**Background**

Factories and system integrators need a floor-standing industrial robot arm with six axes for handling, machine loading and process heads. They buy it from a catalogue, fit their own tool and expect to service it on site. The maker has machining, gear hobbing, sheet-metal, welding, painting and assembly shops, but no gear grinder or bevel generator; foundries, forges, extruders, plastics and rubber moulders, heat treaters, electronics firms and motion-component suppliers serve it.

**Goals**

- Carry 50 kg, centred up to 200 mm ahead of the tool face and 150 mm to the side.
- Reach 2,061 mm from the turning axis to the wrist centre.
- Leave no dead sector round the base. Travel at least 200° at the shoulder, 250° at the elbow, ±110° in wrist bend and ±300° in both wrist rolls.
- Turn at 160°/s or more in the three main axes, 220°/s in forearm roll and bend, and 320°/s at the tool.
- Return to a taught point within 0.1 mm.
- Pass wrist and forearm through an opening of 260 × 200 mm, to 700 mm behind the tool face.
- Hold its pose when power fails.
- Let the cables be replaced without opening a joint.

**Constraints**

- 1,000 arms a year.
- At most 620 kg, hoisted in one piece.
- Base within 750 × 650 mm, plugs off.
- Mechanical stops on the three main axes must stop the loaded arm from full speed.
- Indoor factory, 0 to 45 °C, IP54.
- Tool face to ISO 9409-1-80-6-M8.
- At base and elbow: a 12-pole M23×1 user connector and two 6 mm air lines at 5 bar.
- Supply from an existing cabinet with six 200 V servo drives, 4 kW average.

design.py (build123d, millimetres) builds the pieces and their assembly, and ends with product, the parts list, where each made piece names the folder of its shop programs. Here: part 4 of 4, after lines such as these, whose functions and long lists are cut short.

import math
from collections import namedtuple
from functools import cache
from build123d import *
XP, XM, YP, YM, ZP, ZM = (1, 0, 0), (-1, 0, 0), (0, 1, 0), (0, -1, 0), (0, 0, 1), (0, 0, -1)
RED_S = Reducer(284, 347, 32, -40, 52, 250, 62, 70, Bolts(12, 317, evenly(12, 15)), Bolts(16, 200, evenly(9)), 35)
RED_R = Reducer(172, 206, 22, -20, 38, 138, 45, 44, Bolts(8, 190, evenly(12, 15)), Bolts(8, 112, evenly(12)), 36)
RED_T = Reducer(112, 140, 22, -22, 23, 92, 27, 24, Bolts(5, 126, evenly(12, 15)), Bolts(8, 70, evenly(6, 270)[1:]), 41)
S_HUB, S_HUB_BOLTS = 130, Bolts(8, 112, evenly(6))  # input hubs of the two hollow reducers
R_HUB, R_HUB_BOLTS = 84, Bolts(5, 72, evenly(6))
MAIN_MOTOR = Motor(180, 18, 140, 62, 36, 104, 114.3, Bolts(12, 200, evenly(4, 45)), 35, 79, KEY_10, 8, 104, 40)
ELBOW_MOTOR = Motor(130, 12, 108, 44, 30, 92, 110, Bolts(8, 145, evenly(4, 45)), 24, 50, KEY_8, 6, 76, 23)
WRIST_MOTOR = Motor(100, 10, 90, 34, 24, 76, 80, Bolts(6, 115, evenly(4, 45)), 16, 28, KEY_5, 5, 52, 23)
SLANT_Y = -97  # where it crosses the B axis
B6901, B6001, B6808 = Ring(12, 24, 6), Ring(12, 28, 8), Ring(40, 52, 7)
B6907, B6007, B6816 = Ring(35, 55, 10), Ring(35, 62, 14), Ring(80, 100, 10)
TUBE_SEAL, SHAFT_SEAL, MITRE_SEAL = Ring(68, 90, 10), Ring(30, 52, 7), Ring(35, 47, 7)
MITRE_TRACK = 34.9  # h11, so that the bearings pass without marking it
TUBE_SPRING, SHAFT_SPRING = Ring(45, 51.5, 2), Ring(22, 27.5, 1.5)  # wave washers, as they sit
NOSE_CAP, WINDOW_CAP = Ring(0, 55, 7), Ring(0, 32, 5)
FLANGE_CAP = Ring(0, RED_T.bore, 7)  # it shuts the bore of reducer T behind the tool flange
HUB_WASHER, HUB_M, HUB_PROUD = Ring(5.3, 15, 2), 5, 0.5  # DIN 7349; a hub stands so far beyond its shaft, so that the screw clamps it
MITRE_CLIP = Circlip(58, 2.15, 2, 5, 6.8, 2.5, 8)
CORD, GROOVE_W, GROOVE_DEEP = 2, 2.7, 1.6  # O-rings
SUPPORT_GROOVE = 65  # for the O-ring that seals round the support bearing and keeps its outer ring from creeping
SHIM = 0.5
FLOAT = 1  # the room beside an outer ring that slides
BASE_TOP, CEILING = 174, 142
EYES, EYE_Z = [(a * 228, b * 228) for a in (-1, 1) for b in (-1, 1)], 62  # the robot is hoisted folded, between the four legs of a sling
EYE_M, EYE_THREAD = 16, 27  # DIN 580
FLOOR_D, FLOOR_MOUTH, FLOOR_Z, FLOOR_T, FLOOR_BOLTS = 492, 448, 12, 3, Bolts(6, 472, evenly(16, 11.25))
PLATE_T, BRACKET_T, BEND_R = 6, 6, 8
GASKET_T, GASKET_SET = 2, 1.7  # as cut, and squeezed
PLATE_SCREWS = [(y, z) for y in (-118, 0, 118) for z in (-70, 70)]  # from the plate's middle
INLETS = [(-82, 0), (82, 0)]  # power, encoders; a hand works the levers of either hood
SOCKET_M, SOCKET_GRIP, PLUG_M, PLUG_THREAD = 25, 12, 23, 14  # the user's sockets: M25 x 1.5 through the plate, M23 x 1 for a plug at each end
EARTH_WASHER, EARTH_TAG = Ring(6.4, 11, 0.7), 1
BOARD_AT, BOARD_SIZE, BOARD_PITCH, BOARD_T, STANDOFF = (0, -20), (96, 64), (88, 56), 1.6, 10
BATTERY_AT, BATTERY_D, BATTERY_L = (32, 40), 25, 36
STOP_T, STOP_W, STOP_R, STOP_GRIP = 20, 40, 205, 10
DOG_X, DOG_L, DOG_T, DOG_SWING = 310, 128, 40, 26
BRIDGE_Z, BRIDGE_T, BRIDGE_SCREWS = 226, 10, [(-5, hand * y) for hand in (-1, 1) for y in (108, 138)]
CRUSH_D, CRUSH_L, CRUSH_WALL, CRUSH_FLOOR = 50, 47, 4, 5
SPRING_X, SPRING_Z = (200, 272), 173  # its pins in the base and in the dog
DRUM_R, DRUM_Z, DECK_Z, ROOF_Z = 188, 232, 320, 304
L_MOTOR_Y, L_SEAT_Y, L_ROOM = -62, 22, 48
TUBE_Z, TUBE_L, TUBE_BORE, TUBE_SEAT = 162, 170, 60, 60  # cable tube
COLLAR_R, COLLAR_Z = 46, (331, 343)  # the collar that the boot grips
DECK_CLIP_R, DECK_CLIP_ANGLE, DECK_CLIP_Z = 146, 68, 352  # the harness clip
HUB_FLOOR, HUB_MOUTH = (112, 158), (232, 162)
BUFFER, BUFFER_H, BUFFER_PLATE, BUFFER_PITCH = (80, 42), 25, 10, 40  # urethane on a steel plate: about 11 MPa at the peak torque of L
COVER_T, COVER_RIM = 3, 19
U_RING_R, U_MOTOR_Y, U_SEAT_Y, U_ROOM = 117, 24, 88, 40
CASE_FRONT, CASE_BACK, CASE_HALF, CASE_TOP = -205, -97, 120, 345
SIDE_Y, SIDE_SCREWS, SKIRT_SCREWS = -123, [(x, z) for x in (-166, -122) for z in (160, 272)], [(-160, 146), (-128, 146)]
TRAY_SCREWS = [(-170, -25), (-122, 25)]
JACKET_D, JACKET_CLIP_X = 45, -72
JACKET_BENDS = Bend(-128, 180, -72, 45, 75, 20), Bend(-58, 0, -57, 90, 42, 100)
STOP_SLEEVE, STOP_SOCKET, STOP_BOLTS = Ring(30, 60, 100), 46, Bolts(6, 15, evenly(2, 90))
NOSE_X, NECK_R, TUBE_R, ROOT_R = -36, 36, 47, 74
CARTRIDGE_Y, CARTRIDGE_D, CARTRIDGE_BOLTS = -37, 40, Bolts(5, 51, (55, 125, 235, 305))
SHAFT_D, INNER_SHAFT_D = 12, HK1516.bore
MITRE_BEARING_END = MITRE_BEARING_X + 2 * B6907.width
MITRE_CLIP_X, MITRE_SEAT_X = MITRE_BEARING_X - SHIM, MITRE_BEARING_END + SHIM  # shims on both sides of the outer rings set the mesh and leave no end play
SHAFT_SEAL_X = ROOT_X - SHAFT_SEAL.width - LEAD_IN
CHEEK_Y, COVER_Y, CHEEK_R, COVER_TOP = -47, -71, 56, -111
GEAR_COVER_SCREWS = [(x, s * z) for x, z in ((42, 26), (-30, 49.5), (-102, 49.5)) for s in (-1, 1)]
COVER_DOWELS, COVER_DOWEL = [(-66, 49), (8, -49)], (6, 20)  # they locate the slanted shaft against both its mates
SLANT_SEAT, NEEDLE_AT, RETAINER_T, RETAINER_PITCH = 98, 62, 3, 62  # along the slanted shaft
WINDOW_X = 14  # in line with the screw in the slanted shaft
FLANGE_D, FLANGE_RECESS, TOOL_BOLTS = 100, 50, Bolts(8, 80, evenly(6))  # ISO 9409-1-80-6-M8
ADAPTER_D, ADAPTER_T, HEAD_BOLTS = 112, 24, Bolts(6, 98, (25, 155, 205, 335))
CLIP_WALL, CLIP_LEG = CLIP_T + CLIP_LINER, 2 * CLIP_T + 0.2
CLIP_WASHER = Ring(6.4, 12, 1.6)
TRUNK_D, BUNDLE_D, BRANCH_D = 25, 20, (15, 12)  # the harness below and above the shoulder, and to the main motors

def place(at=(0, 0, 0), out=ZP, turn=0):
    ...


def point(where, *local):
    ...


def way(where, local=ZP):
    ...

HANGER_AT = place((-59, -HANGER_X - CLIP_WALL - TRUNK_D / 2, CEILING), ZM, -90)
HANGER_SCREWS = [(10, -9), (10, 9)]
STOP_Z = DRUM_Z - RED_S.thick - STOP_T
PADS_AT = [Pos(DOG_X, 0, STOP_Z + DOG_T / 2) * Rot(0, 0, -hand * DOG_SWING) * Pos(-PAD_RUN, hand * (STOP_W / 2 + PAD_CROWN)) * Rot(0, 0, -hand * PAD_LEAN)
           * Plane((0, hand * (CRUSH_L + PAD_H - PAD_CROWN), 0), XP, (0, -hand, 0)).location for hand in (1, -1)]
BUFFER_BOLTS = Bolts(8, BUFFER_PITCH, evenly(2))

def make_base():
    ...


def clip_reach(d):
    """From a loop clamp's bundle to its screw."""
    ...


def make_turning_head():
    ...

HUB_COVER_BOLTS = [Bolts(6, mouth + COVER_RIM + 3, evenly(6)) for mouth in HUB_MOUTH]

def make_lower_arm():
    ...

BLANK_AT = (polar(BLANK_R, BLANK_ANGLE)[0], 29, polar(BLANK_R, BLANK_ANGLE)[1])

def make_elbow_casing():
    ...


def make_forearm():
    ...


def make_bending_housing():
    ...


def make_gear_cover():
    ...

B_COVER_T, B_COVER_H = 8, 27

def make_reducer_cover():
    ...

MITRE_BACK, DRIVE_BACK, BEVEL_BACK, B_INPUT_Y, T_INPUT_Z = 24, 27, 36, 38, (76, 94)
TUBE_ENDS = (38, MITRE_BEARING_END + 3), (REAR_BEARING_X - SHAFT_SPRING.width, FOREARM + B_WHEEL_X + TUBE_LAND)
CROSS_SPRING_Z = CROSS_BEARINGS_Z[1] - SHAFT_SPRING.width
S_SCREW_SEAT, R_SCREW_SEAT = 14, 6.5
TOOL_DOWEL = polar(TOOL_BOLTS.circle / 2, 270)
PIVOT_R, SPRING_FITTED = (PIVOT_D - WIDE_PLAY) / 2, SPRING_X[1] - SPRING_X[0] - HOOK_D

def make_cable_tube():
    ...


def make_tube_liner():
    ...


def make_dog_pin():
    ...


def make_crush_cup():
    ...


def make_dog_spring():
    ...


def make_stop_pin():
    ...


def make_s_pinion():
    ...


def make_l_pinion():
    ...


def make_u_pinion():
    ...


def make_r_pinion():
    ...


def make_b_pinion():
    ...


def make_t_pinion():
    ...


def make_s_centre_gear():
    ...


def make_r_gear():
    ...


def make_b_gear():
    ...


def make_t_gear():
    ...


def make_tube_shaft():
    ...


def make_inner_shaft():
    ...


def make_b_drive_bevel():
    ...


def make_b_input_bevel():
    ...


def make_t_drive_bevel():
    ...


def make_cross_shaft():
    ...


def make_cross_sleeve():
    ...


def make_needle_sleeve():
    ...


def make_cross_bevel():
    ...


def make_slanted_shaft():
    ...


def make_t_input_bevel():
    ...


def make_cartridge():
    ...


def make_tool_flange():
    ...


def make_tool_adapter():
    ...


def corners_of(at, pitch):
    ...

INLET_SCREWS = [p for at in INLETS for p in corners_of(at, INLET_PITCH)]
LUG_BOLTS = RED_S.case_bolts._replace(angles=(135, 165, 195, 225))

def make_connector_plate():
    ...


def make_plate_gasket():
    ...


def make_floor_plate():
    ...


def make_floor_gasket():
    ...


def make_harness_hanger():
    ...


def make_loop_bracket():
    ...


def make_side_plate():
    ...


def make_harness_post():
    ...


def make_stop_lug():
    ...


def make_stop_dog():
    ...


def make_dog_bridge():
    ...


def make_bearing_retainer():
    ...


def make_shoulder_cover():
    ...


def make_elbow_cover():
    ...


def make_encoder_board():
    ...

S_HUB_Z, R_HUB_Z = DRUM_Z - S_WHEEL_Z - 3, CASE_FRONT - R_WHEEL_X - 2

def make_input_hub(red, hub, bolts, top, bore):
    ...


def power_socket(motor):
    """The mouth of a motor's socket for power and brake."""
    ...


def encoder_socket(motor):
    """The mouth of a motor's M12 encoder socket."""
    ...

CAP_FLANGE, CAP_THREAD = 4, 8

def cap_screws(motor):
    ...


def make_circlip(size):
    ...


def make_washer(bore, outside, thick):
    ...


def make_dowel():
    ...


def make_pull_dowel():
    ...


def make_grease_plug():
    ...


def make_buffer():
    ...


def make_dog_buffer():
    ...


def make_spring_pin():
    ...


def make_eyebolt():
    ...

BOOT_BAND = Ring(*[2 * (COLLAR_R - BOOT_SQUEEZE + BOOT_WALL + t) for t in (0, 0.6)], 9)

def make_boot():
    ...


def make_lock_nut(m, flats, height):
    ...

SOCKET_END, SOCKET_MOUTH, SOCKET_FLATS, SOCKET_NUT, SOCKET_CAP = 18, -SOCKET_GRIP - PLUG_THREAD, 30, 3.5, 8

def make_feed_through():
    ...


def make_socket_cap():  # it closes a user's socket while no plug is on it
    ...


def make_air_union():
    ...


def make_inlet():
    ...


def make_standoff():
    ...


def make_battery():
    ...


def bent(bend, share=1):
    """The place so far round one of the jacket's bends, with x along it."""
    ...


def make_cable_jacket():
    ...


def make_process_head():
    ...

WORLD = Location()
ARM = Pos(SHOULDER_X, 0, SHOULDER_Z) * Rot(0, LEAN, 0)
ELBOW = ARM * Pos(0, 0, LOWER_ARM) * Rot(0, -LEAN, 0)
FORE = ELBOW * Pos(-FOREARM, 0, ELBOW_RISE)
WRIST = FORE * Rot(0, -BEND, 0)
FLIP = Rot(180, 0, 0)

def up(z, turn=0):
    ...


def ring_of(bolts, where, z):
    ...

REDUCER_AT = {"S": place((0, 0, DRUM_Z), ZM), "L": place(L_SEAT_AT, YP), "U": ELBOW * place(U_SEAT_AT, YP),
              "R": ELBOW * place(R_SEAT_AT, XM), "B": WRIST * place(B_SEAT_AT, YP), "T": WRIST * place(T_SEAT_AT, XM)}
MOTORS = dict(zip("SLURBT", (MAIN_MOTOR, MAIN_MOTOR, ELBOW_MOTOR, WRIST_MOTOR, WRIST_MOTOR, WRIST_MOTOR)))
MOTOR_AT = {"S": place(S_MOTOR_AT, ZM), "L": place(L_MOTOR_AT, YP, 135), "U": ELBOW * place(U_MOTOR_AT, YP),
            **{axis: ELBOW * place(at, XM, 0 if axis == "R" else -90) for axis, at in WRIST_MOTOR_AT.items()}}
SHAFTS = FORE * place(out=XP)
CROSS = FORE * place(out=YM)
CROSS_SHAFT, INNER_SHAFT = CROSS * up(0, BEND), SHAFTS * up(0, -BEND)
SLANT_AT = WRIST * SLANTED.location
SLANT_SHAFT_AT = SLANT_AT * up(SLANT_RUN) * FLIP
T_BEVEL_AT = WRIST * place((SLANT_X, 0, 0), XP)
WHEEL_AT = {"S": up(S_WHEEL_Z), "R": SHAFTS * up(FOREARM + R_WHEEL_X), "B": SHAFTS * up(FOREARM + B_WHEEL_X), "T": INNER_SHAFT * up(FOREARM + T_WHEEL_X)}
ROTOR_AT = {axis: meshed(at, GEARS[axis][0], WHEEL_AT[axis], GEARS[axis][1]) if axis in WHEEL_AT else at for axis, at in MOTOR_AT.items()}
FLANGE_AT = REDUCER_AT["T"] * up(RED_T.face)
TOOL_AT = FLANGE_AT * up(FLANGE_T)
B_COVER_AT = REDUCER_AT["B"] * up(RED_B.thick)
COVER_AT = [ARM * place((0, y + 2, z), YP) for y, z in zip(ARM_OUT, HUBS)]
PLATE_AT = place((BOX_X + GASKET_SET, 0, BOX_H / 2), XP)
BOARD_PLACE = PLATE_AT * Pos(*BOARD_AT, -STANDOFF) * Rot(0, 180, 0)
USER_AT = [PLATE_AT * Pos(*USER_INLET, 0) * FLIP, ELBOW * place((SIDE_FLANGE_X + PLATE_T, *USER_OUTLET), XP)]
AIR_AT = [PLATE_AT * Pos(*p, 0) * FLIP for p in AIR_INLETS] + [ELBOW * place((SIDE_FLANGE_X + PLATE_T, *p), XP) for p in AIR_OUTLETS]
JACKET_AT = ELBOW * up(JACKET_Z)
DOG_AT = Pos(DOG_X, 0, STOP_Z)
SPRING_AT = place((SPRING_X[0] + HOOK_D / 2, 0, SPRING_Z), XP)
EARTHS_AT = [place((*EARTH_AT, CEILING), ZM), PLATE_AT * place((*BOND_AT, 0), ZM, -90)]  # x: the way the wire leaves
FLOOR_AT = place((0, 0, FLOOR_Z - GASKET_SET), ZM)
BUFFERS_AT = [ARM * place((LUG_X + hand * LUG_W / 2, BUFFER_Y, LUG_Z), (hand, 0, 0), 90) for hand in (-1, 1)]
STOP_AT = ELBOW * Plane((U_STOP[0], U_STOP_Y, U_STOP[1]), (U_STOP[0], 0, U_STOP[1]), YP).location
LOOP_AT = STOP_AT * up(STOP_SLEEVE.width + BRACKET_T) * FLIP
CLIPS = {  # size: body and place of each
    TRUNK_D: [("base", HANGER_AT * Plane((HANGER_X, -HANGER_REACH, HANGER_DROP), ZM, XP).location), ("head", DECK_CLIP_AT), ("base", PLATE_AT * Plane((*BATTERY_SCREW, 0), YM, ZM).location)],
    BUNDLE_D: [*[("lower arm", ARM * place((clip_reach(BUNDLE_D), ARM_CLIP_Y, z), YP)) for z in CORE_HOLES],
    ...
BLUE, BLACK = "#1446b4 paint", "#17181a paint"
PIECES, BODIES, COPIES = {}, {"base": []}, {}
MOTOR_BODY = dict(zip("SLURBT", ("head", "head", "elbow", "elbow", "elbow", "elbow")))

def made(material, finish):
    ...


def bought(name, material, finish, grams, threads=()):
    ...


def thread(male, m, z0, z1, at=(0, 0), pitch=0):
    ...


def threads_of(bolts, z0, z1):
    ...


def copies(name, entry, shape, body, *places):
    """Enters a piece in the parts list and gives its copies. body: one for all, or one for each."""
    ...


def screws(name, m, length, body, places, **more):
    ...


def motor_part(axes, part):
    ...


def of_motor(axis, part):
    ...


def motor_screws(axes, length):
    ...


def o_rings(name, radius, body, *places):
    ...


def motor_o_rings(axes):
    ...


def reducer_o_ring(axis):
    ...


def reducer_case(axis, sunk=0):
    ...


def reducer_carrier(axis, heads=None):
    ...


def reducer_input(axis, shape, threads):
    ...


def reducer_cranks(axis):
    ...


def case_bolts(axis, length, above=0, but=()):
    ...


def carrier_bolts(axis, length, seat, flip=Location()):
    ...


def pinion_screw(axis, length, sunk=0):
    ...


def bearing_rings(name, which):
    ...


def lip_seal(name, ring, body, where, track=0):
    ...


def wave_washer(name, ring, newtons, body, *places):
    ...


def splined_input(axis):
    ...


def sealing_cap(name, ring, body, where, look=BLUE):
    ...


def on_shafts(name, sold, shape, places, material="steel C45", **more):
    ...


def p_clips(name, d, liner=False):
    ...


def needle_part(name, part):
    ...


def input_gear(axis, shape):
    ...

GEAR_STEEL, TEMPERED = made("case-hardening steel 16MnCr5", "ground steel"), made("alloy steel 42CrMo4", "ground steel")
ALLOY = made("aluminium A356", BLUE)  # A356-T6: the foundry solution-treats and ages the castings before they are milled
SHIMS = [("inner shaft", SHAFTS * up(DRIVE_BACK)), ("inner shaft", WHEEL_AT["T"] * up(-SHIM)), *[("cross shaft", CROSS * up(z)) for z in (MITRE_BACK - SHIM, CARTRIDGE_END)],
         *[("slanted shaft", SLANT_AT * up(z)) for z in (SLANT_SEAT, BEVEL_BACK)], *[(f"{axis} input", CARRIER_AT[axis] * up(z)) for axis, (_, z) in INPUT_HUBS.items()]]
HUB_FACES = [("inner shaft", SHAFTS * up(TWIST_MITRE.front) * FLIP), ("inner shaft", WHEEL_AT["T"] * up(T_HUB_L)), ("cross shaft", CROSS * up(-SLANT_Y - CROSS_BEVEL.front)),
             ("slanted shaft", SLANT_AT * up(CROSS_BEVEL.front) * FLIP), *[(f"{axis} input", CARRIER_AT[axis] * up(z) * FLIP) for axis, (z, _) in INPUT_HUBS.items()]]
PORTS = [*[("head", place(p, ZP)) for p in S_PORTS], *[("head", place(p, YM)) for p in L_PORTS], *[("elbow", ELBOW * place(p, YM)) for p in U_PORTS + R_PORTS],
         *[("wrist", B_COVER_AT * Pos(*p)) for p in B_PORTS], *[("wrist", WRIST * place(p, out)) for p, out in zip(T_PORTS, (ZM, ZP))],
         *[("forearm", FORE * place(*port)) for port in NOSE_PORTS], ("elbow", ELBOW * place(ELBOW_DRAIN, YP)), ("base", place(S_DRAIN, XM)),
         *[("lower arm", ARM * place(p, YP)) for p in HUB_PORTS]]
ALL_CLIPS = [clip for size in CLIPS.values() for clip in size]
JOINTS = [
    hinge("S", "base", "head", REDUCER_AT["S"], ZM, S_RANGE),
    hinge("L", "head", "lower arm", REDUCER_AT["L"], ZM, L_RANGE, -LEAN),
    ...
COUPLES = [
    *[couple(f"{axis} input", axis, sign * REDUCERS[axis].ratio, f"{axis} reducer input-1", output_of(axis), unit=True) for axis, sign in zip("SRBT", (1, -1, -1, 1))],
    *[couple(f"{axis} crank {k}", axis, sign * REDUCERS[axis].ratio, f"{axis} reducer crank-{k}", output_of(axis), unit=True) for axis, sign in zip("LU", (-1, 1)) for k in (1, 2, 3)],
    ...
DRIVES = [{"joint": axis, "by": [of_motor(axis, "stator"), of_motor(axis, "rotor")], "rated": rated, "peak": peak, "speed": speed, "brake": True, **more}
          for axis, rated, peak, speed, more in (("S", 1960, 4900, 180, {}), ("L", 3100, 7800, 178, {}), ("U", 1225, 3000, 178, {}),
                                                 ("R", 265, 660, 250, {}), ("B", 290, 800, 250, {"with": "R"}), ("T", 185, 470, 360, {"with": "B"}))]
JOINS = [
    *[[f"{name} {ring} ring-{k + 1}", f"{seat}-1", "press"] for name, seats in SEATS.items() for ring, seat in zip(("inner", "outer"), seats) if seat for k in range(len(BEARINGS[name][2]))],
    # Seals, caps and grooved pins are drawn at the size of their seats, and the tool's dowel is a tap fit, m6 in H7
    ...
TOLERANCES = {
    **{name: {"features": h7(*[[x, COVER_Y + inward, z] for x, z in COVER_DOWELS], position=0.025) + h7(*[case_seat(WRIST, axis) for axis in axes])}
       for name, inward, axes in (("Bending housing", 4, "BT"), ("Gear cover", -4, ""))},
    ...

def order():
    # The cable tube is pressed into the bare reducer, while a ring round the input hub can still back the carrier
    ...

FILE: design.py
# ======================================================================== Wiring
# The drives, the stop circuit and the supplies stand in a cabinet of their own; its two cables end at the inlets in the base.
# Rail      Source                               Feeds
# 200 V AC  one servo drive an axis, by Inlet-1  motors S and L 30 A (80 peak) on 6 mm2, U 15 A (40) on 2.5 mm2, R, B and T 6 A (18) on 1 mm2
# 24 V DC   one brake output an axis, by Inlet-1 six spring brakes, 1 A at most each, on 0.5 mm2. The stop button cuts drives and brake outputs
# 5 V DC    encoder supply, 1.5 A, by Inlet-2    the encoder board, and from it six encoders of 0.14 A, each by a twisted quad beside its screened serial pair
# 3.6 V DC  the battery in the base              the encoders' turn counters, by the same quads
# FG        the board's four brass standoffs     the drain wire of every screen, and by it the shells of the encoders' plugs and of Inlet-2
# PE        the two earth terminals of Inlet-1   the base, and the connector plate with the standoffs, each by 6 mm2 to a screw of its own
# The motor wires are listed at their motors' rated current, which the axes do not draw all at once.
# Twelve spare wires and two air hoses run from the connector plate to the side plate on the elbow, for the user's tool.
# The arm's harness is a finished spare: it lies outside the lower arm under clips that open, and only its small base ends pass down the cable tube.
# It crosses L and U in loops that bend. Through S its wires lie loose and greased in a sleeve, which touches only the tube's liner;
# the 300 mm along the axis twist by up to 600 degrees a metre, so all wires are fine-stranded and no cable is over 3 mm.
# The tool's own thin lead, which the user ties along the forearm, is left off
MOTOR_WIRE = {MAIN_MOTOR: (6, 30), ELBOW_MOTOR: (2.5, 15), WRIST_MOTOR: (1, 6)}  # mm2, A
ENCODER_CABLES = (("3x0.14 screened twisted-pair robot cable, FEP", (1, 6, 7)), ("4x0.14 twisted robot cable, FEP", (2, 3, 4, 5)))  # and their pins
ENCODER_CORES = (("FG", "grey", 0), ("+5V", "red", 0.14), ("GND", "black", 0.14), ("VBAT", "orange", 0.001), ("GND", "white", 0.001), ("{}_D+", "blue", 0.02), ("{}_D-", "violet", 0.02))


def end(on, by, where, **more):
    return {"on": on, "by": by, "at": point(where), "out": way(where), **more}


def hold(by, where, along=ZP):
    return {**({"by": by} if by else {}), "at": point(where), "along": way(where, along)}


def in_clip(copy, d):
    return hold(copy, COPIES[copy] * up(d / 2 + CLIP_WALL), YP)


def run(start, length, finish, where=WORLD, *points, **more):
    via = [start, length, *[point(where, *p) for p in points], finish]
    return {"via": via, **more} if more else via


def motor_wires(k, axis):
    size, amps = MOTOR_WIRE[MOTORS[axis]]
    power = [(f"{axis}_{phase}", f"{size} mm2 flex PTFE 600 V black", amps) for phase in "UVW"] + [("PE", f"{size} mm2 flex PTFE 600 V green-yellow", 0)]
    brake = [(f"{axis}_BRAKE{pole}", f"0.5 mm2 flex PTFE {colour}", 1) for pole, colour in (("+", "red"), ("-", "blue"))]
    return [[net, f"power.{6 * k + pin}", f"{axis} motor.{pin}", wire, load] for pin, (net, wire, load) in enumerate(power + brake, 1)]


def harnesses():
    inlet = lambda k: end("Connector plate-1", "heavy-duty 38", COPIES[f"Inlet-{k}"] * up(-12) * FLIP, drawn=f"Inlet-{k}", amps=40, keyed="coding pins")  # 40 A contacts for motors S and L only, 16 A and 10 A for the rest
    marked = {"keyed": "a marker sleeve on each lead"}
    angled = {"S": {"exit": ZM}, "L": {"exit": way(MOTOR_AT["L"], YM)}}
    arm = {
        "name": "Arm", "after": "Hub cover screw, thread lock-12",
        "ends": {"power": inlet(1),
                 **{f"earth {k}": end(f"Earth screw-{k}", "ring M6", at * place((0, 0, EARTH_WASHER.width), XP), row=way(at)) for k, at in enumerate(EARTHS_AT, 1)},
                 **{f"board {axis}": {"board": "Encoder board-1", "ref": f"J{k}", "keyed": "in a row, in the order of the axes"} for k, axis in enumerate(MOTORS, 2)},
                 **{f"{axis} motor": end(of_motor(axis, "brake"), f"M{unit.socket} 6", MOTOR_AT[axis] * power_socket(unit).location, **marked, **angled.get(axis, {})) for axis, unit in MOTORS.items()},
                 **{f"{axis} encoder": end(of_motor(axis, "encoder"), "M12 8", MOTOR_AT[axis] * encoder_socket(unit).location, **marked, **(angled[axis] if axis == "L" else {})) for axis, unit in MOTORS.items()},
                 **{f"user {k}": end(f"User socket-{k}", "M23 12", at * up(18), **marked) for k, at in enumerate(USER_AT, 1)},
                 **{f"air {k}": end(f"Air union-{k}", "fitting", at * up(12)) for k, at in enumerate(AIR_AT, 1)}},
        "holds": {"board": hold(None, Pos(225, 0, 66), XP), "base": hold(None, Pos(95, -20, 60), YM),
                  "hanger": in_clip("Trunk clip liner-1", TRUNK_D), "deck": in_clip("Trunk clip liner-2", TRUNK_D),
                  "neck": in_clip("Branch clip liner-1", BRANCH_D[0]), "lead": in_clip("Lead clip liner-1", BRANCH_D[1]),
                  **{f"arm {k}": in_clip(f"Arm clip liner-{k}", BUNDLE_D) for k in (1, 2, 3, 4)},
                  **{name: hold("Cable jacket-1", JACKET_AT * bent(bend) * Pos(bend.tail - 10, 0), XP) for name, bend in zip(("top", "tail"), JACKET_BENDS)},
                  "jacket": hold("Cable jacket-1", JACKET_AT * Pos(JACKET_CLIP_X - 20, 0), XP),
                  "far": hold(None, ELBOW * Pos(160, -40, 262), YP), "near": hold(None, ELBOW * Pos(90, -180, 226), XP), "low": hold(None, ELBOW * Pos(140, -126, 190))},
        "runs": [
            *[run(f"board {axis}", 105, "board") for axis in MOTORS], run("board", 185, "base", WORLD, (150, -62, 50)), run("power", 305, "base", WORLD, (150, -100, 70), cover="sleeve"),
            run("user 1", 225, "base", WORLD, (150, -80, 95), cover="sleeve"), run("air 1", 300, "base", WORLD, (150, -70, 110)), run("air 2", 280, "base", WORLD, (150, -62, 85)),
            run("earth 1", 380, "power", WORLD, (130, -75, 120)), run("earth 2", 130, "power", WORLD, (320, -56, 92), (285, -62, 100)),
            run("base", 500, "hanger", WORLD, (85, 85, 52), (0, 135, 50), (-110, 125, 50), (-175, 62, 50), cover="sleeve"),  # this bow lies still, and lets the connector plate come out for a new battery
            run("hanger", 550, "deck", WORLD, (-30, 0, 78), (0, 0, 150), (0, -5, 230), (0, -5, 315), (18, 44, 367), (40, 99, 367), cover="sleeve"),
            run("deck", 475, "neck", WORLD, (120, 192, 366), (196, 130, 368), (204, 0, 392), cover="sleeve"),
            run("neck", 250, "S motor", WORLD, (205, -165, 395), (248, -154, 480), cover="sleeve"),
            run("neck", 340, "S encoder", WORLD, (200, -190, 440), (228, -200, 585), cover="sleeve"),
            run("neck", 200, "lead", WORLD, (176, -236, 398), cover="sleeve"),
            run("lead", 390, "L motor", WORLD, (-10, -252, 364), (-150, -244, 362), cover="sleeve"), run("lead", 370, "L encoder", WORLD, (0, -266, 370), (-110, -280, 390), cover="sleeve"),
            run("deck", 700, "arm 1", WORLD, (50, 230, 385), (-60, 275, 500), (-70, 255, 680), cover="sleeve"), run("arm 1", 305, "arm 2", cover="sleeve"),
            run("arm 2", 700, "arm 3", ELBOW, (-60, 262, -90), (-90, 320, 40), (-220, 310, 115), cover="sleeve"),
            run("arm 3", 225, "arm 4", ELBOW, (-278, 146, 160), (-266, 128, 240), cover="sleeve"), run("arm 4", 120, "top", cover="sleeve"),
            run("top", 105, "jacket", cover="ties"), run("jacket", 195, "tail", cover="ties"),
            run("tail", 175, "far", ELBOW, (138, -104, 282), cover="sleeve"),
            run("far", 175, "R motor", ELBOW, (135, 50, 280), cover="sleeve"), run("far", 170, "B motor", ELBOW, (135, 48, 244), cover="sleeve"),
            run("far", 90, "R encoder", ELBOW, (148, 0, 278), cover="sleeve"), run("far", 185, "B encoder", ELBOW, (155, 45, 205), cover="sleeve"),
            run("tail", 175, "T motor", ELBOW, (122, -100, 268), cover="sleeve"), run("tail", 240, "T encoder", ELBOW, (150, -100, 225), cover="sleeve"),
            run("tail", 205, "near", ELBOW, (136, -150, 256), cover="sleeve"),
            run("near", 80, "user 2", cover="sleeve"), run("near", 150, "air 3"), run("near", 160, "air 4"),
            run("tail", 190, "low", ELBOW, (134, -126, 264), cover="sleeve"),
            run("low", 125, "U motor", cover="sleeve"), run("low", 225, "U encoder", ELBOW, (146, -140, 40), cover="sleeve")],
        "wires": [*[wire for k, axis in enumerate(MOTORS) for wire in motor_wires(k, axis)],
                  *[["PE", f"power.{36 + k}", f"earth {k}.1", "6 mm2 flex PTFE 600 V green-yellow"] for k in (1, 2)],
                  *[[f"USER{pin}", f"user 1.{pin}", f"user 2.{pin}", "0.5 mm2 flex PTFE black", 0.5] for pin in range(1, 13)]],
        "cables": [*[{"kind": kind, "d": 2.8, "from": f"board {axis}", "to": f"{axis} encoder",
                      "cores": [[net.format(axis), str(pin), str(pin), colour, amps] for pin, (net, colour, amps) in enumerate(ENCODER_CORES, 1) if pin in pins]}
                     for axis in MOTORS for kind, pins in ENCODER_CABLES],
                   *[{"kind": "black PU hose 6x4", "d": 6, "from": f"air {k}", "to": f"air {k + 2}"} for k in (1, 2)]]}
    nets = [("FG", "grey", 0)] * 2 + [("GND", "black", 0.45)] * 2 + [(f"{axis}_D{sign}", colour, 0.02) for axis in MOTORS for sign, colour in (("+", "blue"), ("-", "violet"))] + [("+5V_IN", "red", 0.45)] * 2
    link = {"name": "Encoder inlet", "after": "Board screw-1", "ends": {"inlet": inlet(2), "board": {"board": "Encoder board-1", "ref": "J1"}},
            "runs": [run("inlet", 265, "board", WORLD, (235, 50, 55))],
            "cables": [{"kind": "18x0.14 screened twisted-pair cable", "d": 7.5, "from": "inlet", "to": "board",
                        "cores": [[net, str(pin), str(pin), colour, amps] for pin, (net, colour, amps) in enumerate(nets, 1)]}]}
    battery = {"name": "Battery lead", "after": "Board screw-1",
               "ends": {"cell": end("Encoder battery-1", "lead", COPIES["Encoder battery-1"] * up(BATTERY_L / 2)), "board": {"board": "Encoder board-1", "ref": "J8"}},
               "runs": [run("cell", 105, "board", WORLD, (306, 62, 116), (298, 88, 92))],
               "wires": [["BAT1", "cell.1", "board.1", "AWG24 red", 0.01], ["GND", "cell.2", "board.2", "AWG24 black", 0.01]]}
    return [arm, link, battery]


if __name__ == "__main__":
    assembly = Compound(children=[
        *copies("Base", made("cast iron", BLUE), make_base(), "base", WORLD),  # Base
        *copies("Turning head", made("ductile iron", BLUE), make_turning_head(), "head", WORLD),  # Turning head
        *copies("Lower arm", made("ductile iron", BLUE), make_lower_arm(), "lower arm", ARM),  # Lower arm
        *copies("Elbow casing", ALLOY, make_elbow_casing(), "elbow", ELBOW),  # Elbow casing
        *copies("Forearm", ALLOY, make_forearm(), "forearm", FORE),  # Forearm
        *copies("Bending housing", ALLOY, make_bending_housing(), "wrist", WRIST),  # Bending housing
        *copies("Gear cover", ALLOY, make_gear_cover(), "wrist", WRIST),  # Gear cover
        *copies("Reducer cover", ALLOY, make_reducer_cover(), "wrist", B_COVER_AT),  # Reducer cover
        *copies("Tool flange", made("steel C45", "nickel"), make_tool_flange(), "flange", FLANGE_AT),  # Tool flange
        *copies("Tool adapter", made("aluminium 6061-T6", "aluminium"), make_tool_adapter(), "flange", TOOL_AT),  # Tool adapter
        *copies("Process head", {**bought("process head for pipe ends", "aluminium", "#e4e0da paint", 4000), "prop": True}, make_process_head(), "flange", TOOL_AT * up(ADAPTER_T)),  # Process head
        *copies("Cable tube", made("steel C45", "blackened steel"), make_cable_tube(), "base", up(TUBE_Z)),  # Cable tube
        *copies("Tube liner", made("acetal (POM)", "white plastic"), make_tube_liner(), "base", up(TUBE_Z)),  # Tube liner
        *copies("Cartridge", made("steel C45", "blackened steel"), make_cartridge(), "forearm", CROSS),  # Cartridge
        *copies("Shoulder cover", made("mild steel S235", BLUE), make_shoulder_cover(), "lower arm", COVER_AT[0]),  # Shoulder cover
        *copies("Elbow cover", made("mild steel S235", BLUE), make_elbow_cover(), "lower arm", COVER_AT[1]),  # Elbow cover
        *copies("Connector plate", made("mild steel S235", BLUE), make_connector_plate(), "base", PLATE_AT),  # Connector plate
        *copies("Plate gasket", made("rubber NBR", "black rubber"), make_plate_gasket(), "base", PLATE_AT * up(-GASKET_SET)),  # Plate gasket
        *copies("Floor plate", made("mild steel S235", BLUE), make_floor_plate(), "base", FLOOR_AT),  # Floor plate
        *copies("Floor gasket", made("rubber NBR", "black rubber"), make_floor_gasket(), "base", FLOOR_AT * up(-GASKET_SET)),  # Floor gasket
        *copies("Harness hanger", made("mild steel S235", "zinc steel"), make_harness_hanger(), "base", HANGER_AT),  # Harness hanger
        *copies("Loop bracket", made("mild steel S235", BLUE), make_loop_bracket(), "elbow", LOOP_AT),  # Loop bracket
        *copies("Side plate", made("mild steel S235", BLACK), make_side_plate(), "elbow", ELBOW * place((0, SIDE_Y, 0), YM)),  # Side plate
        *copies("Harness post", made("mild steel S235", BLUE), make_harness_post(), "elbow", ELBOW * up(CASE_TOP, 180)),  # Harness post
        *copies("Bearing retainer", made("mild steel S235", "zinc steel"), make_bearing_retainer(), "wrist", SLANT_AT * up(SLANT_SEAT)),  # Bearing retainer
        *copies("Stop lug", made("alloy steel 42CrMo4", "zinc steel"), make_stop_lug(), "head", up(STOP_Z)),  # Stop lug
        *copies("Stop dog", made("alloy steel 42CrMo4", "zinc steel"), make_stop_dog(), "stop dog", DOG_AT),  # Stop dog
        *copies("Dog pin", made("alloy steel 42CrMo4", "blackened steel"), make_dog_pin(), "base", DOG_AT),  # Dog pin
        *copies("Dog bridge", made("mild steel S235", "zinc steel"), make_dog_bridge(), "base", Pos(DOG_X, 0, BRIDGE_Z)),  # Dog bridge
        *copies("Dog spring", made("spring steel", "bright steel"), make_dog_spring(), "base", SPRING_AT),  # Dog spring
        *copies("Crush cup", made("aluminium 6063-T6", "aluminium"), make_crush_cup(), "base", *PADS_AT),  # Crush cup
        *copies("Stop pin", made("alloy steel 42CrMo4", "blackened steel"), make_stop_pin(), "elbow", STOP_AT),  # Stop pin
        *copies("Encoder board", made("FR4", "green"), make_encoder_board(), "base", BOARD_PLACE),  # Encoder board

        *copies("S pinion", TEMPERED, make_s_pinion(), "S rotor", ROTOR_AT["S"]),  # S pinion
        *input_gear("L", make_l_pinion()),  # L pinion
        *input_gear("U", make_u_pinion()),  # U pinion
        *copies("R pinion", TEMPERED, make_r_pinion(), "R rotor", ROTOR_AT["R"]),  # R pinion
        *copies("B pinion", TEMPERED, make_b_pinion(), "B rotor", ROTOR_AT["B"]),  # B pinion
        *copies("T pinion", TEMPERED, make_t_pinion(), "T rotor", ROTOR_AT["T"]),  # T pinion
        *copies("S centre gear", TEMPERED, make_s_centre_gear(), "S input", WHEEL_AT["S"]),  # S centre gear
        *copies("R gear", TEMPERED, make_r_gear(), "R input", WHEEL_AT["R"]),  # R gear
        *copies("B gear", TEMPERED, make_b_gear(), "tube shaft", WHEEL_AT["B"]),  # B gear
        *copies("T gear", TEMPERED, make_t_gear(), "inner shaft", WHEEL_AT["T"]),  # T gear
        *copies("Tube shaft", TEMPERED, make_tube_shaft(), "tube shaft", SHAFTS),  # Tube shaft
        *copies("Inner shaft", TEMPERED, make_inner_shaft(), "inner shaft", INNER_SHAFT),  # Inner shaft
        *copies("B drive bevel", GEAR_STEEL, make_b_drive_bevel(), "tube shaft", SHAFTS),  # B drive bevel
        *copies("B input bevel", GEAR_STEEL, make_b_input_bevel(), "B input", FORE * place(out=YP)),  # B input bevel
        *copies("T drive bevel", GEAR_STEEL, make_t_drive_bevel(), "inner shaft", INNER_SHAFT),  # T drive bevel
        *copies("Cross shaft", GEAR_STEEL, make_cross_shaft(), "cross shaft", CROSS_SHAFT),  # Cross shaft
        *copies("Cross sleeve", made("bearing steel 100Cr6", "ground steel"), make_cross_sleeve(), "cross shaft", CROSS * up(MITRE_BACK + B6001.width)),  # Cross sleeve
        *copies("Needle sleeve", made("bearing steel 100Cr6", "ground steel"), make_needle_sleeve(), "slanted shaft", SLANT_AT * up(BEVEL_BACK + SHIM)),  # Needle sleeve
        *copies("Cross bevel", GEAR_STEEL, make_cross_bevel(), ["cross shaft", "slanted shaft"], CROSS_SHAFT * up(-SLANT_Y) * FLIP, SLANT_AT),  # Cross bevel
        *copies("Slanted shaft", GEAR_STEEL, make_slanted_shaft(), "slanted shaft", SLANT_SHAFT_AT),  # Slanted shaft
        *copies("T input bevel", GEAR_STEEL, make_t_input_bevel(), "T input", T_BEVEL_AT),  # T input bevel

        *motor_part("SL", "stator"),  # Main motor stator
        *motor_part("SL", "rotor"),  # Main motor rotor
        *motor_part("SL", "brake"),  # Main motor brake
        *motor_part("SL", "encoder"),  # Main motor encoder
        *motor_o_rings("SL"),  # Main motor O-ring
        *motor_screws("SL", 35),  # Main motor screw
        *motor_part("U", "stator"),  # Elbow motor stator
        *motor_part("U", "rotor"),  # Elbow motor rotor
        *motor_part("U", "brake"),  # Elbow motor brake
        *motor_part("U", "encoder"),  # Elbow motor encoder
        *motor_o_rings("U"),  # Elbow motor O-ring
        *motor_screws("U", 25),  # Elbow motor screw
        *motor_part("RBT", "stator"),  # Wrist motor stator
        *motor_part("RBT", "rotor"),  # Wrist motor rotor
        *motor_part("RBT", "brake"),  # Wrist motor brake
        *motor_part("RBT", "encoder"),  # Wrist motor encoder
        *motor_o_rings("RBT"),  # Wrist motor O-ring
        *motor_screws("RBT", 20),  # Wrist motor screw
        *screws("Encoder cap screw", 4, 10, [MOTOR_BODY[axis] for axis in MOTORS for _ in range(4)],
                [p * FLIP for axis, unit in MOTORS.items() for p in ring_of(cap_screws(unit), MOTOR_AT[axis], -unit.stator - unit.brake - CAP_FLANGE)], finish="zinc steel"),  # Encoder cap screw
        *pinion_screw("S", 55, 9),  # S pinion screw, thread lock
        *pinion_screw("L", 90),  # L pinion screw, thread lock
        *pinion_screw("U", 80),  # U pinion screw, thread lock
        *pinion_screw("R", 60, 5),  # R pinion screw, thread lock
        *pinion_screw("B", 35),  # B pinion screw, thread lock
        *pinion_screw("T", 16),  # T pinion screw, thread lock

        *reducer_case("S"),  # S reducer case
        *reducer_carrier("S"),  # S reducer carrier
        *reducer_input("S", make_input_hub(RED_S, S_HUB, S_HUB_BOLTS, S_HUB_Z, 74), threads_of(S_HUB_BOLTS, S_HUB_Z, RED_S.back - 0.5)),  # S reducer input
        *reducer_o_ring("S"),  # S reducer O-ring
        *case_bolts("S", 50, but=LUG_BOLTS.angles),  # S case bolt
        *screws("Stop lug bolt", LUG_BOLTS.m, 50 + STOP_GRIP, "head", ring_of(LUG_BOLTS, REDUCER_AT["S"], RED_S.thick + STOP_GRIP)),  # Stop lug bolt
        *carrier_bolts("S", 50, DRUM_Z - CEILING),  # S carrier bolt
        *reducer_case("L"),  # L reducer case
        *reducer_carrier("L"),  # L reducer carrier
        *reducer_cranks("L"),  # L reducer crank
        *reducer_o_ring("L"),  # L reducer O-ring
        *case_bolts("L", 50),  # L case bolt
        *carrier_bolts("L", 50, HUB_FLOOR[0] - L_SEAT_Y),  # L carrier bolt
        *reducer_case("U"),  # U reducer case
        *reducer_carrier("U"),  # U reducer carrier
        *reducer_cranks("U"),  # U reducer crank
        *reducer_o_ring("U"),  # U reducer O-ring
        *case_bolts("U", 40),  # U case bolt
        *carrier_bolts("U", 40, HUB_FLOOR[1] - U_SEAT_Y),  # U carrier bolt
        *reducer_case("R"),  # R reducer case
        *reducer_carrier("R", -1),  # R reducer carrier
        *reducer_input("R", make_input_hub(RED_R, R_HUB, R_HUB_BOLTS, R_HUB_Z, 36), threads_of(R_HUB_BOLTS, R_HUB_Z, RED_R.back - 0.5)),  # R reducer input
        *reducer_o_ring("R"),  # R reducer O-ring
        *case_bolts("R", 35),  # R case bolt
        *carrier_bolts("R", 60, -1, FLIP),  # R carrier bolt
        *reducer_case("B"),  # B reducer case
        *reducer_carrier("B", 11),  # B reducer carrier
        *splined_input("B"),  # B reducer input
        *reducer_o_ring("B"),  # B reducer O-ring
        *case_bolts("B", 35, B_COVER_T),  # B case bolt
        *carrier_bolts("B", 55, 11),  # B carrier bolt
        *reducer_case("T", 6),  # T reducer case
        *reducer_carrier("T"),  # T reducer carrier
        *splined_input("T"),  # T reducer input
        *reducer_o_ring("T"),  # T reducer O-ring
        *case_bolts("T", 25, -6),  # T case bolt
        *carrier_bolts("T", 20, RED_T.face + 7),  # T carrier bolt

        *bearing_rings("Centre gear bearing", "inner"),  # Centre gear bearing inner ring
        *bearing_rings("Centre gear bearing", "outer"),  # Centre gear bearing outer ring
        *bearing_rings("Tube shaft bearing", "inner"),  # Tube shaft bearing inner ring
        *bearing_rings("Tube shaft bearing", "outer"),  # Tube shaft bearing outer ring
        *bearing_rings("Mitre bearing", "inner"),  # Mitre bearing inner ring
        *bearing_rings("Mitre bearing", "outer"),  # Mitre bearing outer ring
        *bearing_rings("Front shaft bearing", "inner"),  # Front shaft bearing inner ring
        *bearing_rings("Front shaft bearing", "outer"),  # Front shaft bearing outer ring
        *bearing_rings("Rear shaft bearing", "inner"),  # Rear shaft bearing inner ring
        *bearing_rings("Rear shaft bearing", "outer"),  # Rear shaft bearing outer ring
        *bearing_rings("Cross shaft bearing", "inner"),  # Cross shaft bearing inner ring
        *bearing_rings("Cross shaft bearing", "outer"),  # Cross shaft bearing outer ring
        *bearing_rings("Support bearing", "inner"),  # Support bearing inner ring
        *bearing_rings("Support bearing", "outer"),  # Support bearing outer ring
        *bearing_rings("Slanted shaft bearing", "inner"),  # Slanted shaft bearing inner ring
        *bearing_rings("Slanted shaft bearing", "outer"),  # Slanted shaft bearing outer ring
        *needle_part("Needle bearing", "cup"),  # Needle bearing cup
        *needle_part("Needle bearing", "needles"),  # Needle bearing needles
        *needle_part("Steady bearing", "cup"),  # Steady bearing cup
        *needle_part("Steady bearing", "needles"),  # Steady bearing needles
        *o_rings("Support O-ring", (SUPPORT_GROOVE - CORD) / 2, "wrist", CROSS * up(B6007.width / 2 - CHEEK_Y)),  # Support O-ring
        *lip_seal("Tube seal", TUBE_SEAL, "head", up(ROOF_Z + 1 + B6816.width + FLOAT + TUBE_SEAL.width) * FLIP),  # Tube seal
        *lip_seal("Shaft seal", SHAFT_SEAL, "forearm", SHAFTS * up(SHAFT_SEAL_X)),  # Shaft seal
        *lip_seal("Mitre seal", MITRE_SEAL, "forearm", SHAFTS * up(MITRE_SEAT_X + MITRE_SEAL.width) * FLIP, MITRE_TRACK),  # Mitre seal
        *wave_washer("Tube wave washer", TUBE_SPRING, 90, "R input", WHEEL_AT["B"] * up(-TUBE_SPRING.width)),  # Tube wave washer
        *wave_washer("Shaft wave washer", SHAFT_SPRING, 60, ["tube shaft", "forearm"], SHAFTS * up(TUBE_ENDS[1][0]), CROSS * up(CROSS_SPRING_Z)),  # Shaft wave washer
        *sealing_cap("Nose cap", NOSE_CAP, "forearm", FORE * place((NOSE_X, 0, 0), XM)),  # Nose cap
        *sealing_cap("Window lid", WINDOW_CAP, "wrist", WRIST * place((WINDOW_X, COVER_TOP, 0), YM)),  # Window lid
        *sealing_cap("Flange cap", FLANGE_CAP, "flange", FLANGE_AT, "black rubber"),  # Flange cap
        *on_shafts("Mitre circlip", "bore circlip DIN 472 55 x 2, groove 58 x 2.15", make_circlip(MITRE_CLIP), [("forearm", SHAFTS * up(MITRE_CLIP_X - MITRE_CLIP.thick))], "spring steel", flexible=True),  # Mitre circlip
        *on_shafts("Mitre shim", "shim ring 45 x 55 x 0.5, steel, DIN 988", make_washer(45, B6907.outside - 0.2, SHIM), [("forearm", SHAFTS * up(x)) for x in (MITRE_CLIP_X, MITRE_BEARING_END)]),  # Mitre shim
        *on_shafts("Shim ring", "shim ring 12 x 18 x 0.5, steel, DIN 988", make_washer(SHAFT_D + 0.05, 18, SHIM), SHIMS),  # Shim ring

        *on_shafts("Hub washer", "heavy washer DIN 7349 M5, 5.3 x 15 x 2", make_washer(*HUB_WASHER), HUB_FACES),  # Hub washer
        *on_shafts("Cover dowel", "hardened dowel pin with a thread for pulling, ISO 8735 6 x 20", make_pull_dowel(), [("wrist", WRIST * place((x, COVER_Y - 8, z), YM)) for x, z in COVER_DOWELS], "hardened steel"),  # Cover dowel
        *copies("Tool dowel", {"bought": "ISO2338 8x20"}, make_dowel(), "flange", TOOL_AT * Pos(*TOOL_DOWEL, -12)),  # Tool dowel
        *copies("Grease plug", bought("screw plug DIN908 M10x1, steel, hexagon socket 5", "mild steel S235", "zinc steel", 7.3, [thread(True, 10, 0, -8, pitch=1)]), make_grease_plug(), [b for b, _ in PORTS], *[p for _, p in PORTS]),  # Grease plug
        *copies("Shoulder buffer", bought("stop buffer 80 x 42 x 25, urethane 92 Shore A on a steel plate, two holes for M8", "steel", "black rubber", 200), make_buffer(), "lower arm", *BUFFERS_AT),  # Shoulder buffer
        *copies("Dog buffer", bought("domed plug-in buffer 50 x 14 for tube 50 x 4, urethane 92 Shore A on a steel plug", "steel", "black rubber", 130),
                make_dog_buffer(), "base", *[at * up(CRUSH_L) for at in PADS_AT]),  # Dog buffer
        *copies("Elbow buffer", bought("buffer sleeve 30 x 60 x 100, urethane 92 Shore A", "rubber", "black rubber", 250), make_washer(*STOP_SLEEVE), "elbow", STOP_AT),  # Elbow buffer
        *on_shafts("Grooved pin", "grooved pin with neck for a spring, DIN 1469 6 x 25", make_spring_pin(),
                   [(body, place((x, 0, SPRING_Z), out)) for body, x, out in zip(("base", "stop dog"), SPRING_X, (ZP, ZM))]),  # Grooved pin
        *copies("Eyebolt", bought("eye bolt DIN580 M16, 700 kg, steel C15E, zinc-plated", "steel C15E", "zinc steel", 280, [thread(True, EYE_M, 0, -EYE_THREAD)]),
                make_eyebolt(), "base", *[place((x, y, EYE_Z), ZP, math.copysign(45, x * y)) for x, y in EYES]),  # Eyebolt

        *p_clips("Trunk clip", TRUNK_D),  # Trunk clip
        *p_clips("Trunk clip liner", TRUNK_D, liner=True),  # Trunk clip liner
        *p_clips("Arm clip", BUNDLE_D),  # Arm clip
        *p_clips("Arm clip liner", BUNDLE_D, liner=True),  # Arm clip liner
        *p_clips("Branch clip", BRANCH_D[0]),  # Branch clip
        *p_clips("Branch clip liner", BRANCH_D[0], liner=True),  # Branch clip liner
        *p_clips("Lead clip", BRANCH_D[1]),  # Lead clip
        *p_clips("Lead clip liner", BRANCH_D[1], liner=True),  # Lead clip liner
        *p_clips("Jacket clip", JACKET_D),  # Jacket clip
        *p_clips("Jacket clip liner", JACKET_D, liner=True),  # Jacket clip liner
        *copies("Cable jacket", bought("padded wrap-round cable jacket 45 x 270", "leather", "#8c8a88 plastic", 140), make_cable_jacket(), "elbow", JACKET_AT),  # Cable jacket
        *copies("Harness boot", bought("wrap-round right-angle cable boot 92 to 25 mm, with sealing putty, IP54", "rubber", "black rubber", 90), make_boot(), "head", up(0, DECK_CLIP_ANGLE)),  # Harness boot
        *copies("Boot clamp", {**bought("open band clamp 90 to 100 mm, 9 wide, stainless", "stainless steel 304", "bright steel", 15), "flexible": True}, make_washer(*BOOT_BAND), "head", up(COLLAR_Z[0] + 1)),  # Boot clamp
        *copies("Inlet", bought("heavy-duty bulkhead connector 16 B, modular, 36 crimp contacts and two earth terminals", "aluminium", "grey paint", 270), make_inlet(), "base", *[PLATE_AT * Pos(*p, PLATE_T) for p in INLETS]),  # Inlet
        *copies("User socket", bought("M23 feed-through connector, 12 pins, with an M23x1 coupling thread at each end", "brass", "nickel", 80,
                                      [thread(True, SOCKET_M, 0, -SOCKET_GRIP, pitch=1.5), thread(True, PLUG_M, -SOCKET_GRIP, SOCKET_MOUTH, pitch=1)]),
                make_feed_through(), ["base", "elbow"], *USER_AT),  # User socket
        *copies("Socket cap", bought("knurled protective cap M23x1 with a flat seal", "brass", "nickel", 22, [thread(False, PLUG_M, SOCKET_CAP, 0, pitch=1)]),
                make_socket_cap(), ["base", "elbow"], *[p * up(SOCKET_MOUTH) for p in USER_AT]),  # Socket cap
        *copies("Socket nut", bought("hex lock nut M25x1.5, 30 across flats, 3.5 high", "brass", "nickel", 8.5, [thread(False, SOCKET_M, 0, SOCKET_NUT, pitch=1.5)]),
                make_lock_nut(SOCKET_M, SOCKET_FLATS, SOCKET_NUT), ["base", "elbow"],
                *[p * up(-PLATE_T) * FLIP for p in USER_AT]),  # Socket nut
        *copies("Air union", bought("push-in bulkhead union, 6 mm tube, 10 bar", "brass", "nickel", 30, [thread(True, 14, 0, -18, pitch=1)]), make_air_union(), ["base", "base", "elbow", "elbow"], *AIR_AT),  # Air union
        *copies("Union nut", bought("hex lock nut M14x1, 17 across flats, 3 high", "brass", "nickel", 3, [thread(False, 14, 0, 3, pitch=1)]), make_lock_nut(14, 17, 3), ["base", "base", "elbow", "elbow"],
                *[p * up(-PLATE_T) * FLIP for p in AIR_AT]),  # Union nut
        *copies("Standoff", bought("male-female hexagon standoff M3 x 10 + 6, 5.5 across flats, brass", "brass", "brass", 2.2, [thread(True, 3, -0.75, -6), thread(False, 3, STANDOFF, STANDOFF - 6)]), make_standoff(), "base",
                *[BOARD_PLACE * Pos(*p, -STANDOFF) for p in corners_of((0, 0), BOARD_PITCH)]),  # Standoff
        *copies("Encoder battery", bought("lithium backup battery pack 3.6 V, not rechargeable, with lead", "PVC", "white plastic", 38), make_battery(), "base",
                CLIPS[TRUNK_D][2][1] * place((-clip_reach(BATTERY_D), 0, BATTERY_D / 2 + CLIP_WALL), YP)),  # Encoder battery

        *screws("Centre gear screw, thread lock", 8, 20, "S input", ring_of(S_HUB_BOLTS, WHEEL_AT["S"], S_SCREW_SEAT)),  # Centre gear screw, thread lock
        *screws("R gear screw, thread lock", 5, 12, "R input", ring_of(R_HUB_BOLTS, WHEEL_AT["R"], R_SCREW_SEAT)),  # R gear screw, thread lock
        *screws("Hub screw, thread lock", HUB_M, 12, [b for b, _ in HUB_FACES], [p * up(HUB_WASHER.width) for _, p in HUB_FACES]),  # Hub screw, thread lock
        *screws("Cartridge screw, thread lock", 5, 12, "forearm", ring_of(CARTRIDGE_BOLTS, CROSS, 4 - CARTRIDGE_Y)),  # Cartridge screw, thread lock
        *screws("Retainer screw, thread lock", 4, 10, "wrist", [SLANT_AT * Pos(s * RETAINER_PITCH / 2, 0, SLANT_SEAT + RETAINER_T) for s in (-1, 1)]),  # Retainer screw, thread lock
        *screws("Gear cover screw, thread lock", 5, 16, "wrist", [WRIST * place((x, COVER_Y - 7, z), YM) for x, z in GEAR_COVER_SCREWS]),  # Gear cover screw, thread lock
        *screws("Adapter screw", 8, 25, "flange", ring_of(TOOL_BOLTS, TOOL_AT, 13)),  # Adapter screw
        *screws("Process head screw", 6, 20, "flange", ring_of(HEAD_BOLTS, TOOL_AT, ADAPTER_T + 8)),  # Process head screw
        *screws("Hub cover screw, thread lock", 6, 12, "lower arm", [p for bolts, at in zip(HUB_COVER_BOLTS, COVER_AT) for p in ring_of(bolts, at, COVER_T)]),  # Hub cover screw, thread lock
        *screws("Plate screw", 6, 16, "base", [PLATE_AT * Pos(*p, PLATE_T) for p in PLATE_SCREWS]),  # Plate screw
        *screws("Floor screw, thread lock", 6, 12, "base", ring_of(FLOOR_BOLTS, FLOOR_AT, FLOOR_T)),  # Floor screw, thread lock
        *screws("Inlet screw", 4, 10, "base", [PLATE_AT * Pos(*p, PLATE_T + 4) for p in INLET_SCREWS]),  # Inlet screw
        *screws("Board screw", 3, 6, "base", [BOARD_PLACE * Pos(*p, BOARD_T) for p in corners_of((0, 0), BOARD_PITCH)]),  # Board screw
        *screws("Hanger screw, thread lock", 6, 16, "base", [HANGER_AT * Pos(*p, BRACKET_T) for p in HANGER_SCREWS]),  # Hanger screw, thread lock
        *copies("Earth washer", bought("serrated lock washer DIN 6798 A 6.4", "spring steel", "zinc steel", 0.4), make_washer(*EARTH_WASHER), "base", *EARTHS_AT),  # Earth washer
        *screws("Earth screw", 6, 10, "base", [at * up(EARTH_WASHER.width + EARTH_TAG) for at in EARTHS_AT]),  # Earth screw
        *screws("Bracket screw, thread lock", 6, 16, "elbow", [*ring_of(STOP_BOLTS, STOP_AT, STOP_SLEEVE.width + BRACKET_T), *[ELBOW * Pos(*p, CASE_TOP + BRACKET_T) for p in TRAY_SCREWS]]),  # Bracket screw, thread lock
        *screws("Blanking screw", 8, 10, "elbow", [ELBOW * place(BLANK_AT, YM)], finish="zinc steel"),  # Blanking screw
        *screws("Side plate screw, thread lock", 8, 16, "elbow", [ELBOW * place((x, SIDE_Y - PLATE_T, z), YM) for x, z in SIDE_SCREWS], finish="zinc steel"),  # Side plate screw, thread lock
        *screws("Skirt screw, thread lock", 6, 16, "elbow", [ELBOW * place((x, SIDE_Y - PLATE_T, z), YM) for x, z in SKIRT_SCREWS], finish="zinc steel"),  # Skirt screw, thread lock
        *screws("Shoulder buffer screw, thread lock", 8, 20, "lower arm", [p for at in BUFFERS_AT for p in ring_of(BUFFER_BOLTS, at, BUFFER_PLATE / 2)], finish="zinc steel"),  # Shoulder buffer screw, thread lock
        *screws("Cup screw, thread lock", 8, 20, "base", [at * up(CRUSH_FLOOR) for at in PADS_AT]),  # Cup screw, thread lock
        *screws("Bridge screw, thread lock", 12, 30, "base", [Pos(DOG_X + x, y, BRIDGE_Z + BRIDGE_T) for x, y in BRIDGE_SCREWS]),  # Bridge screw, thread lock
        *copies("Clip washer", {"bought": "ISO7089 M6"}, make_washer(*CLIP_WASHER), [b for b, _ in ALL_CLIPS], *[p * up(CLIP_LEG) for _, p in ALL_CLIPS]),  # Clip washer
        *screws("Clip screw, thread lock", 6, 10, [b for b, _ in ALL_CLIPS], [p * up(CLIP_LEG + CLIP_WASHER.width) for _, p in ALL_CLIPS]),  # Clip screw, thread lock
    ])

    product = {
        "name": "Six-axis industrial robot arm, 50 kg payload",
        "yearly": 1000,
        "pieces": PIECES,
        "bodies": BODIES,
        "joins": JOINS,
        "joints": JOINTS,
        "couples": COUPLES,
        "followers": [{"joint": "stop dog", "between": ["Stop dog-1", "Stop lug-1"], "pushed": True}],
        "springs": [{"copy": "Dog spring-1", "from": ["base", point(SPRING_AT)], "to": ["stop dog", point(SPRING_AT, 0, 0, SPRING_FITTED)]}],
        "stops": [{"joint": "stop dog", "at": at, "between": ["Stop dog-1", f"Dog buffer-{k}"]} for k, at in enumerate((-DOG_SWING, DOG_SWING), 1)],
        "drives": DRIVES,
        "tolerances": TOLERANCES,
        "tools": [{"on": "Tool flange-1", "at": point(TOOL_AT), "payload_kg": 50}],
        "order": order(),
        "harnesses": harnesses(),
        "show": [{"move": {"L": 22, "U": 8, "B": 16}, "seconds": 1.2},
                 {"move": {"R": 90, "B": 40, "T": -180}, "seconds": 1.4},
                 {"move": {"S": 80, "L": 62, "U": 20, "R": 0, "B": -33, "T": 190}, "seconds": 1.8},
                 {"move": {"S": 0, "L": 0, "U": 0, "B": 0, "T": 0}, "seconds": 1.8}],
        "stands": False,
        "mounted": ["Base-1"],
        "spec": {"grams": 555000, "volts": 200, "watts": 4000, "ip": 54,  # the arm's 550 kg and the tool
                 "mates": [["Tool flange-1", "PCD 80"], *[[f"User socket-{k}", f"M{PLUG_M}x1"] for k in (1, 2)]],
                 "flows": [{"of": "air", "bar": 5, "in": point(AIR_AT[k], 0, 0, -20), "out": point(AIR_AT[k + 2], 0, 0, -20), "bore": 4} for k in (0, 1)]},
    }
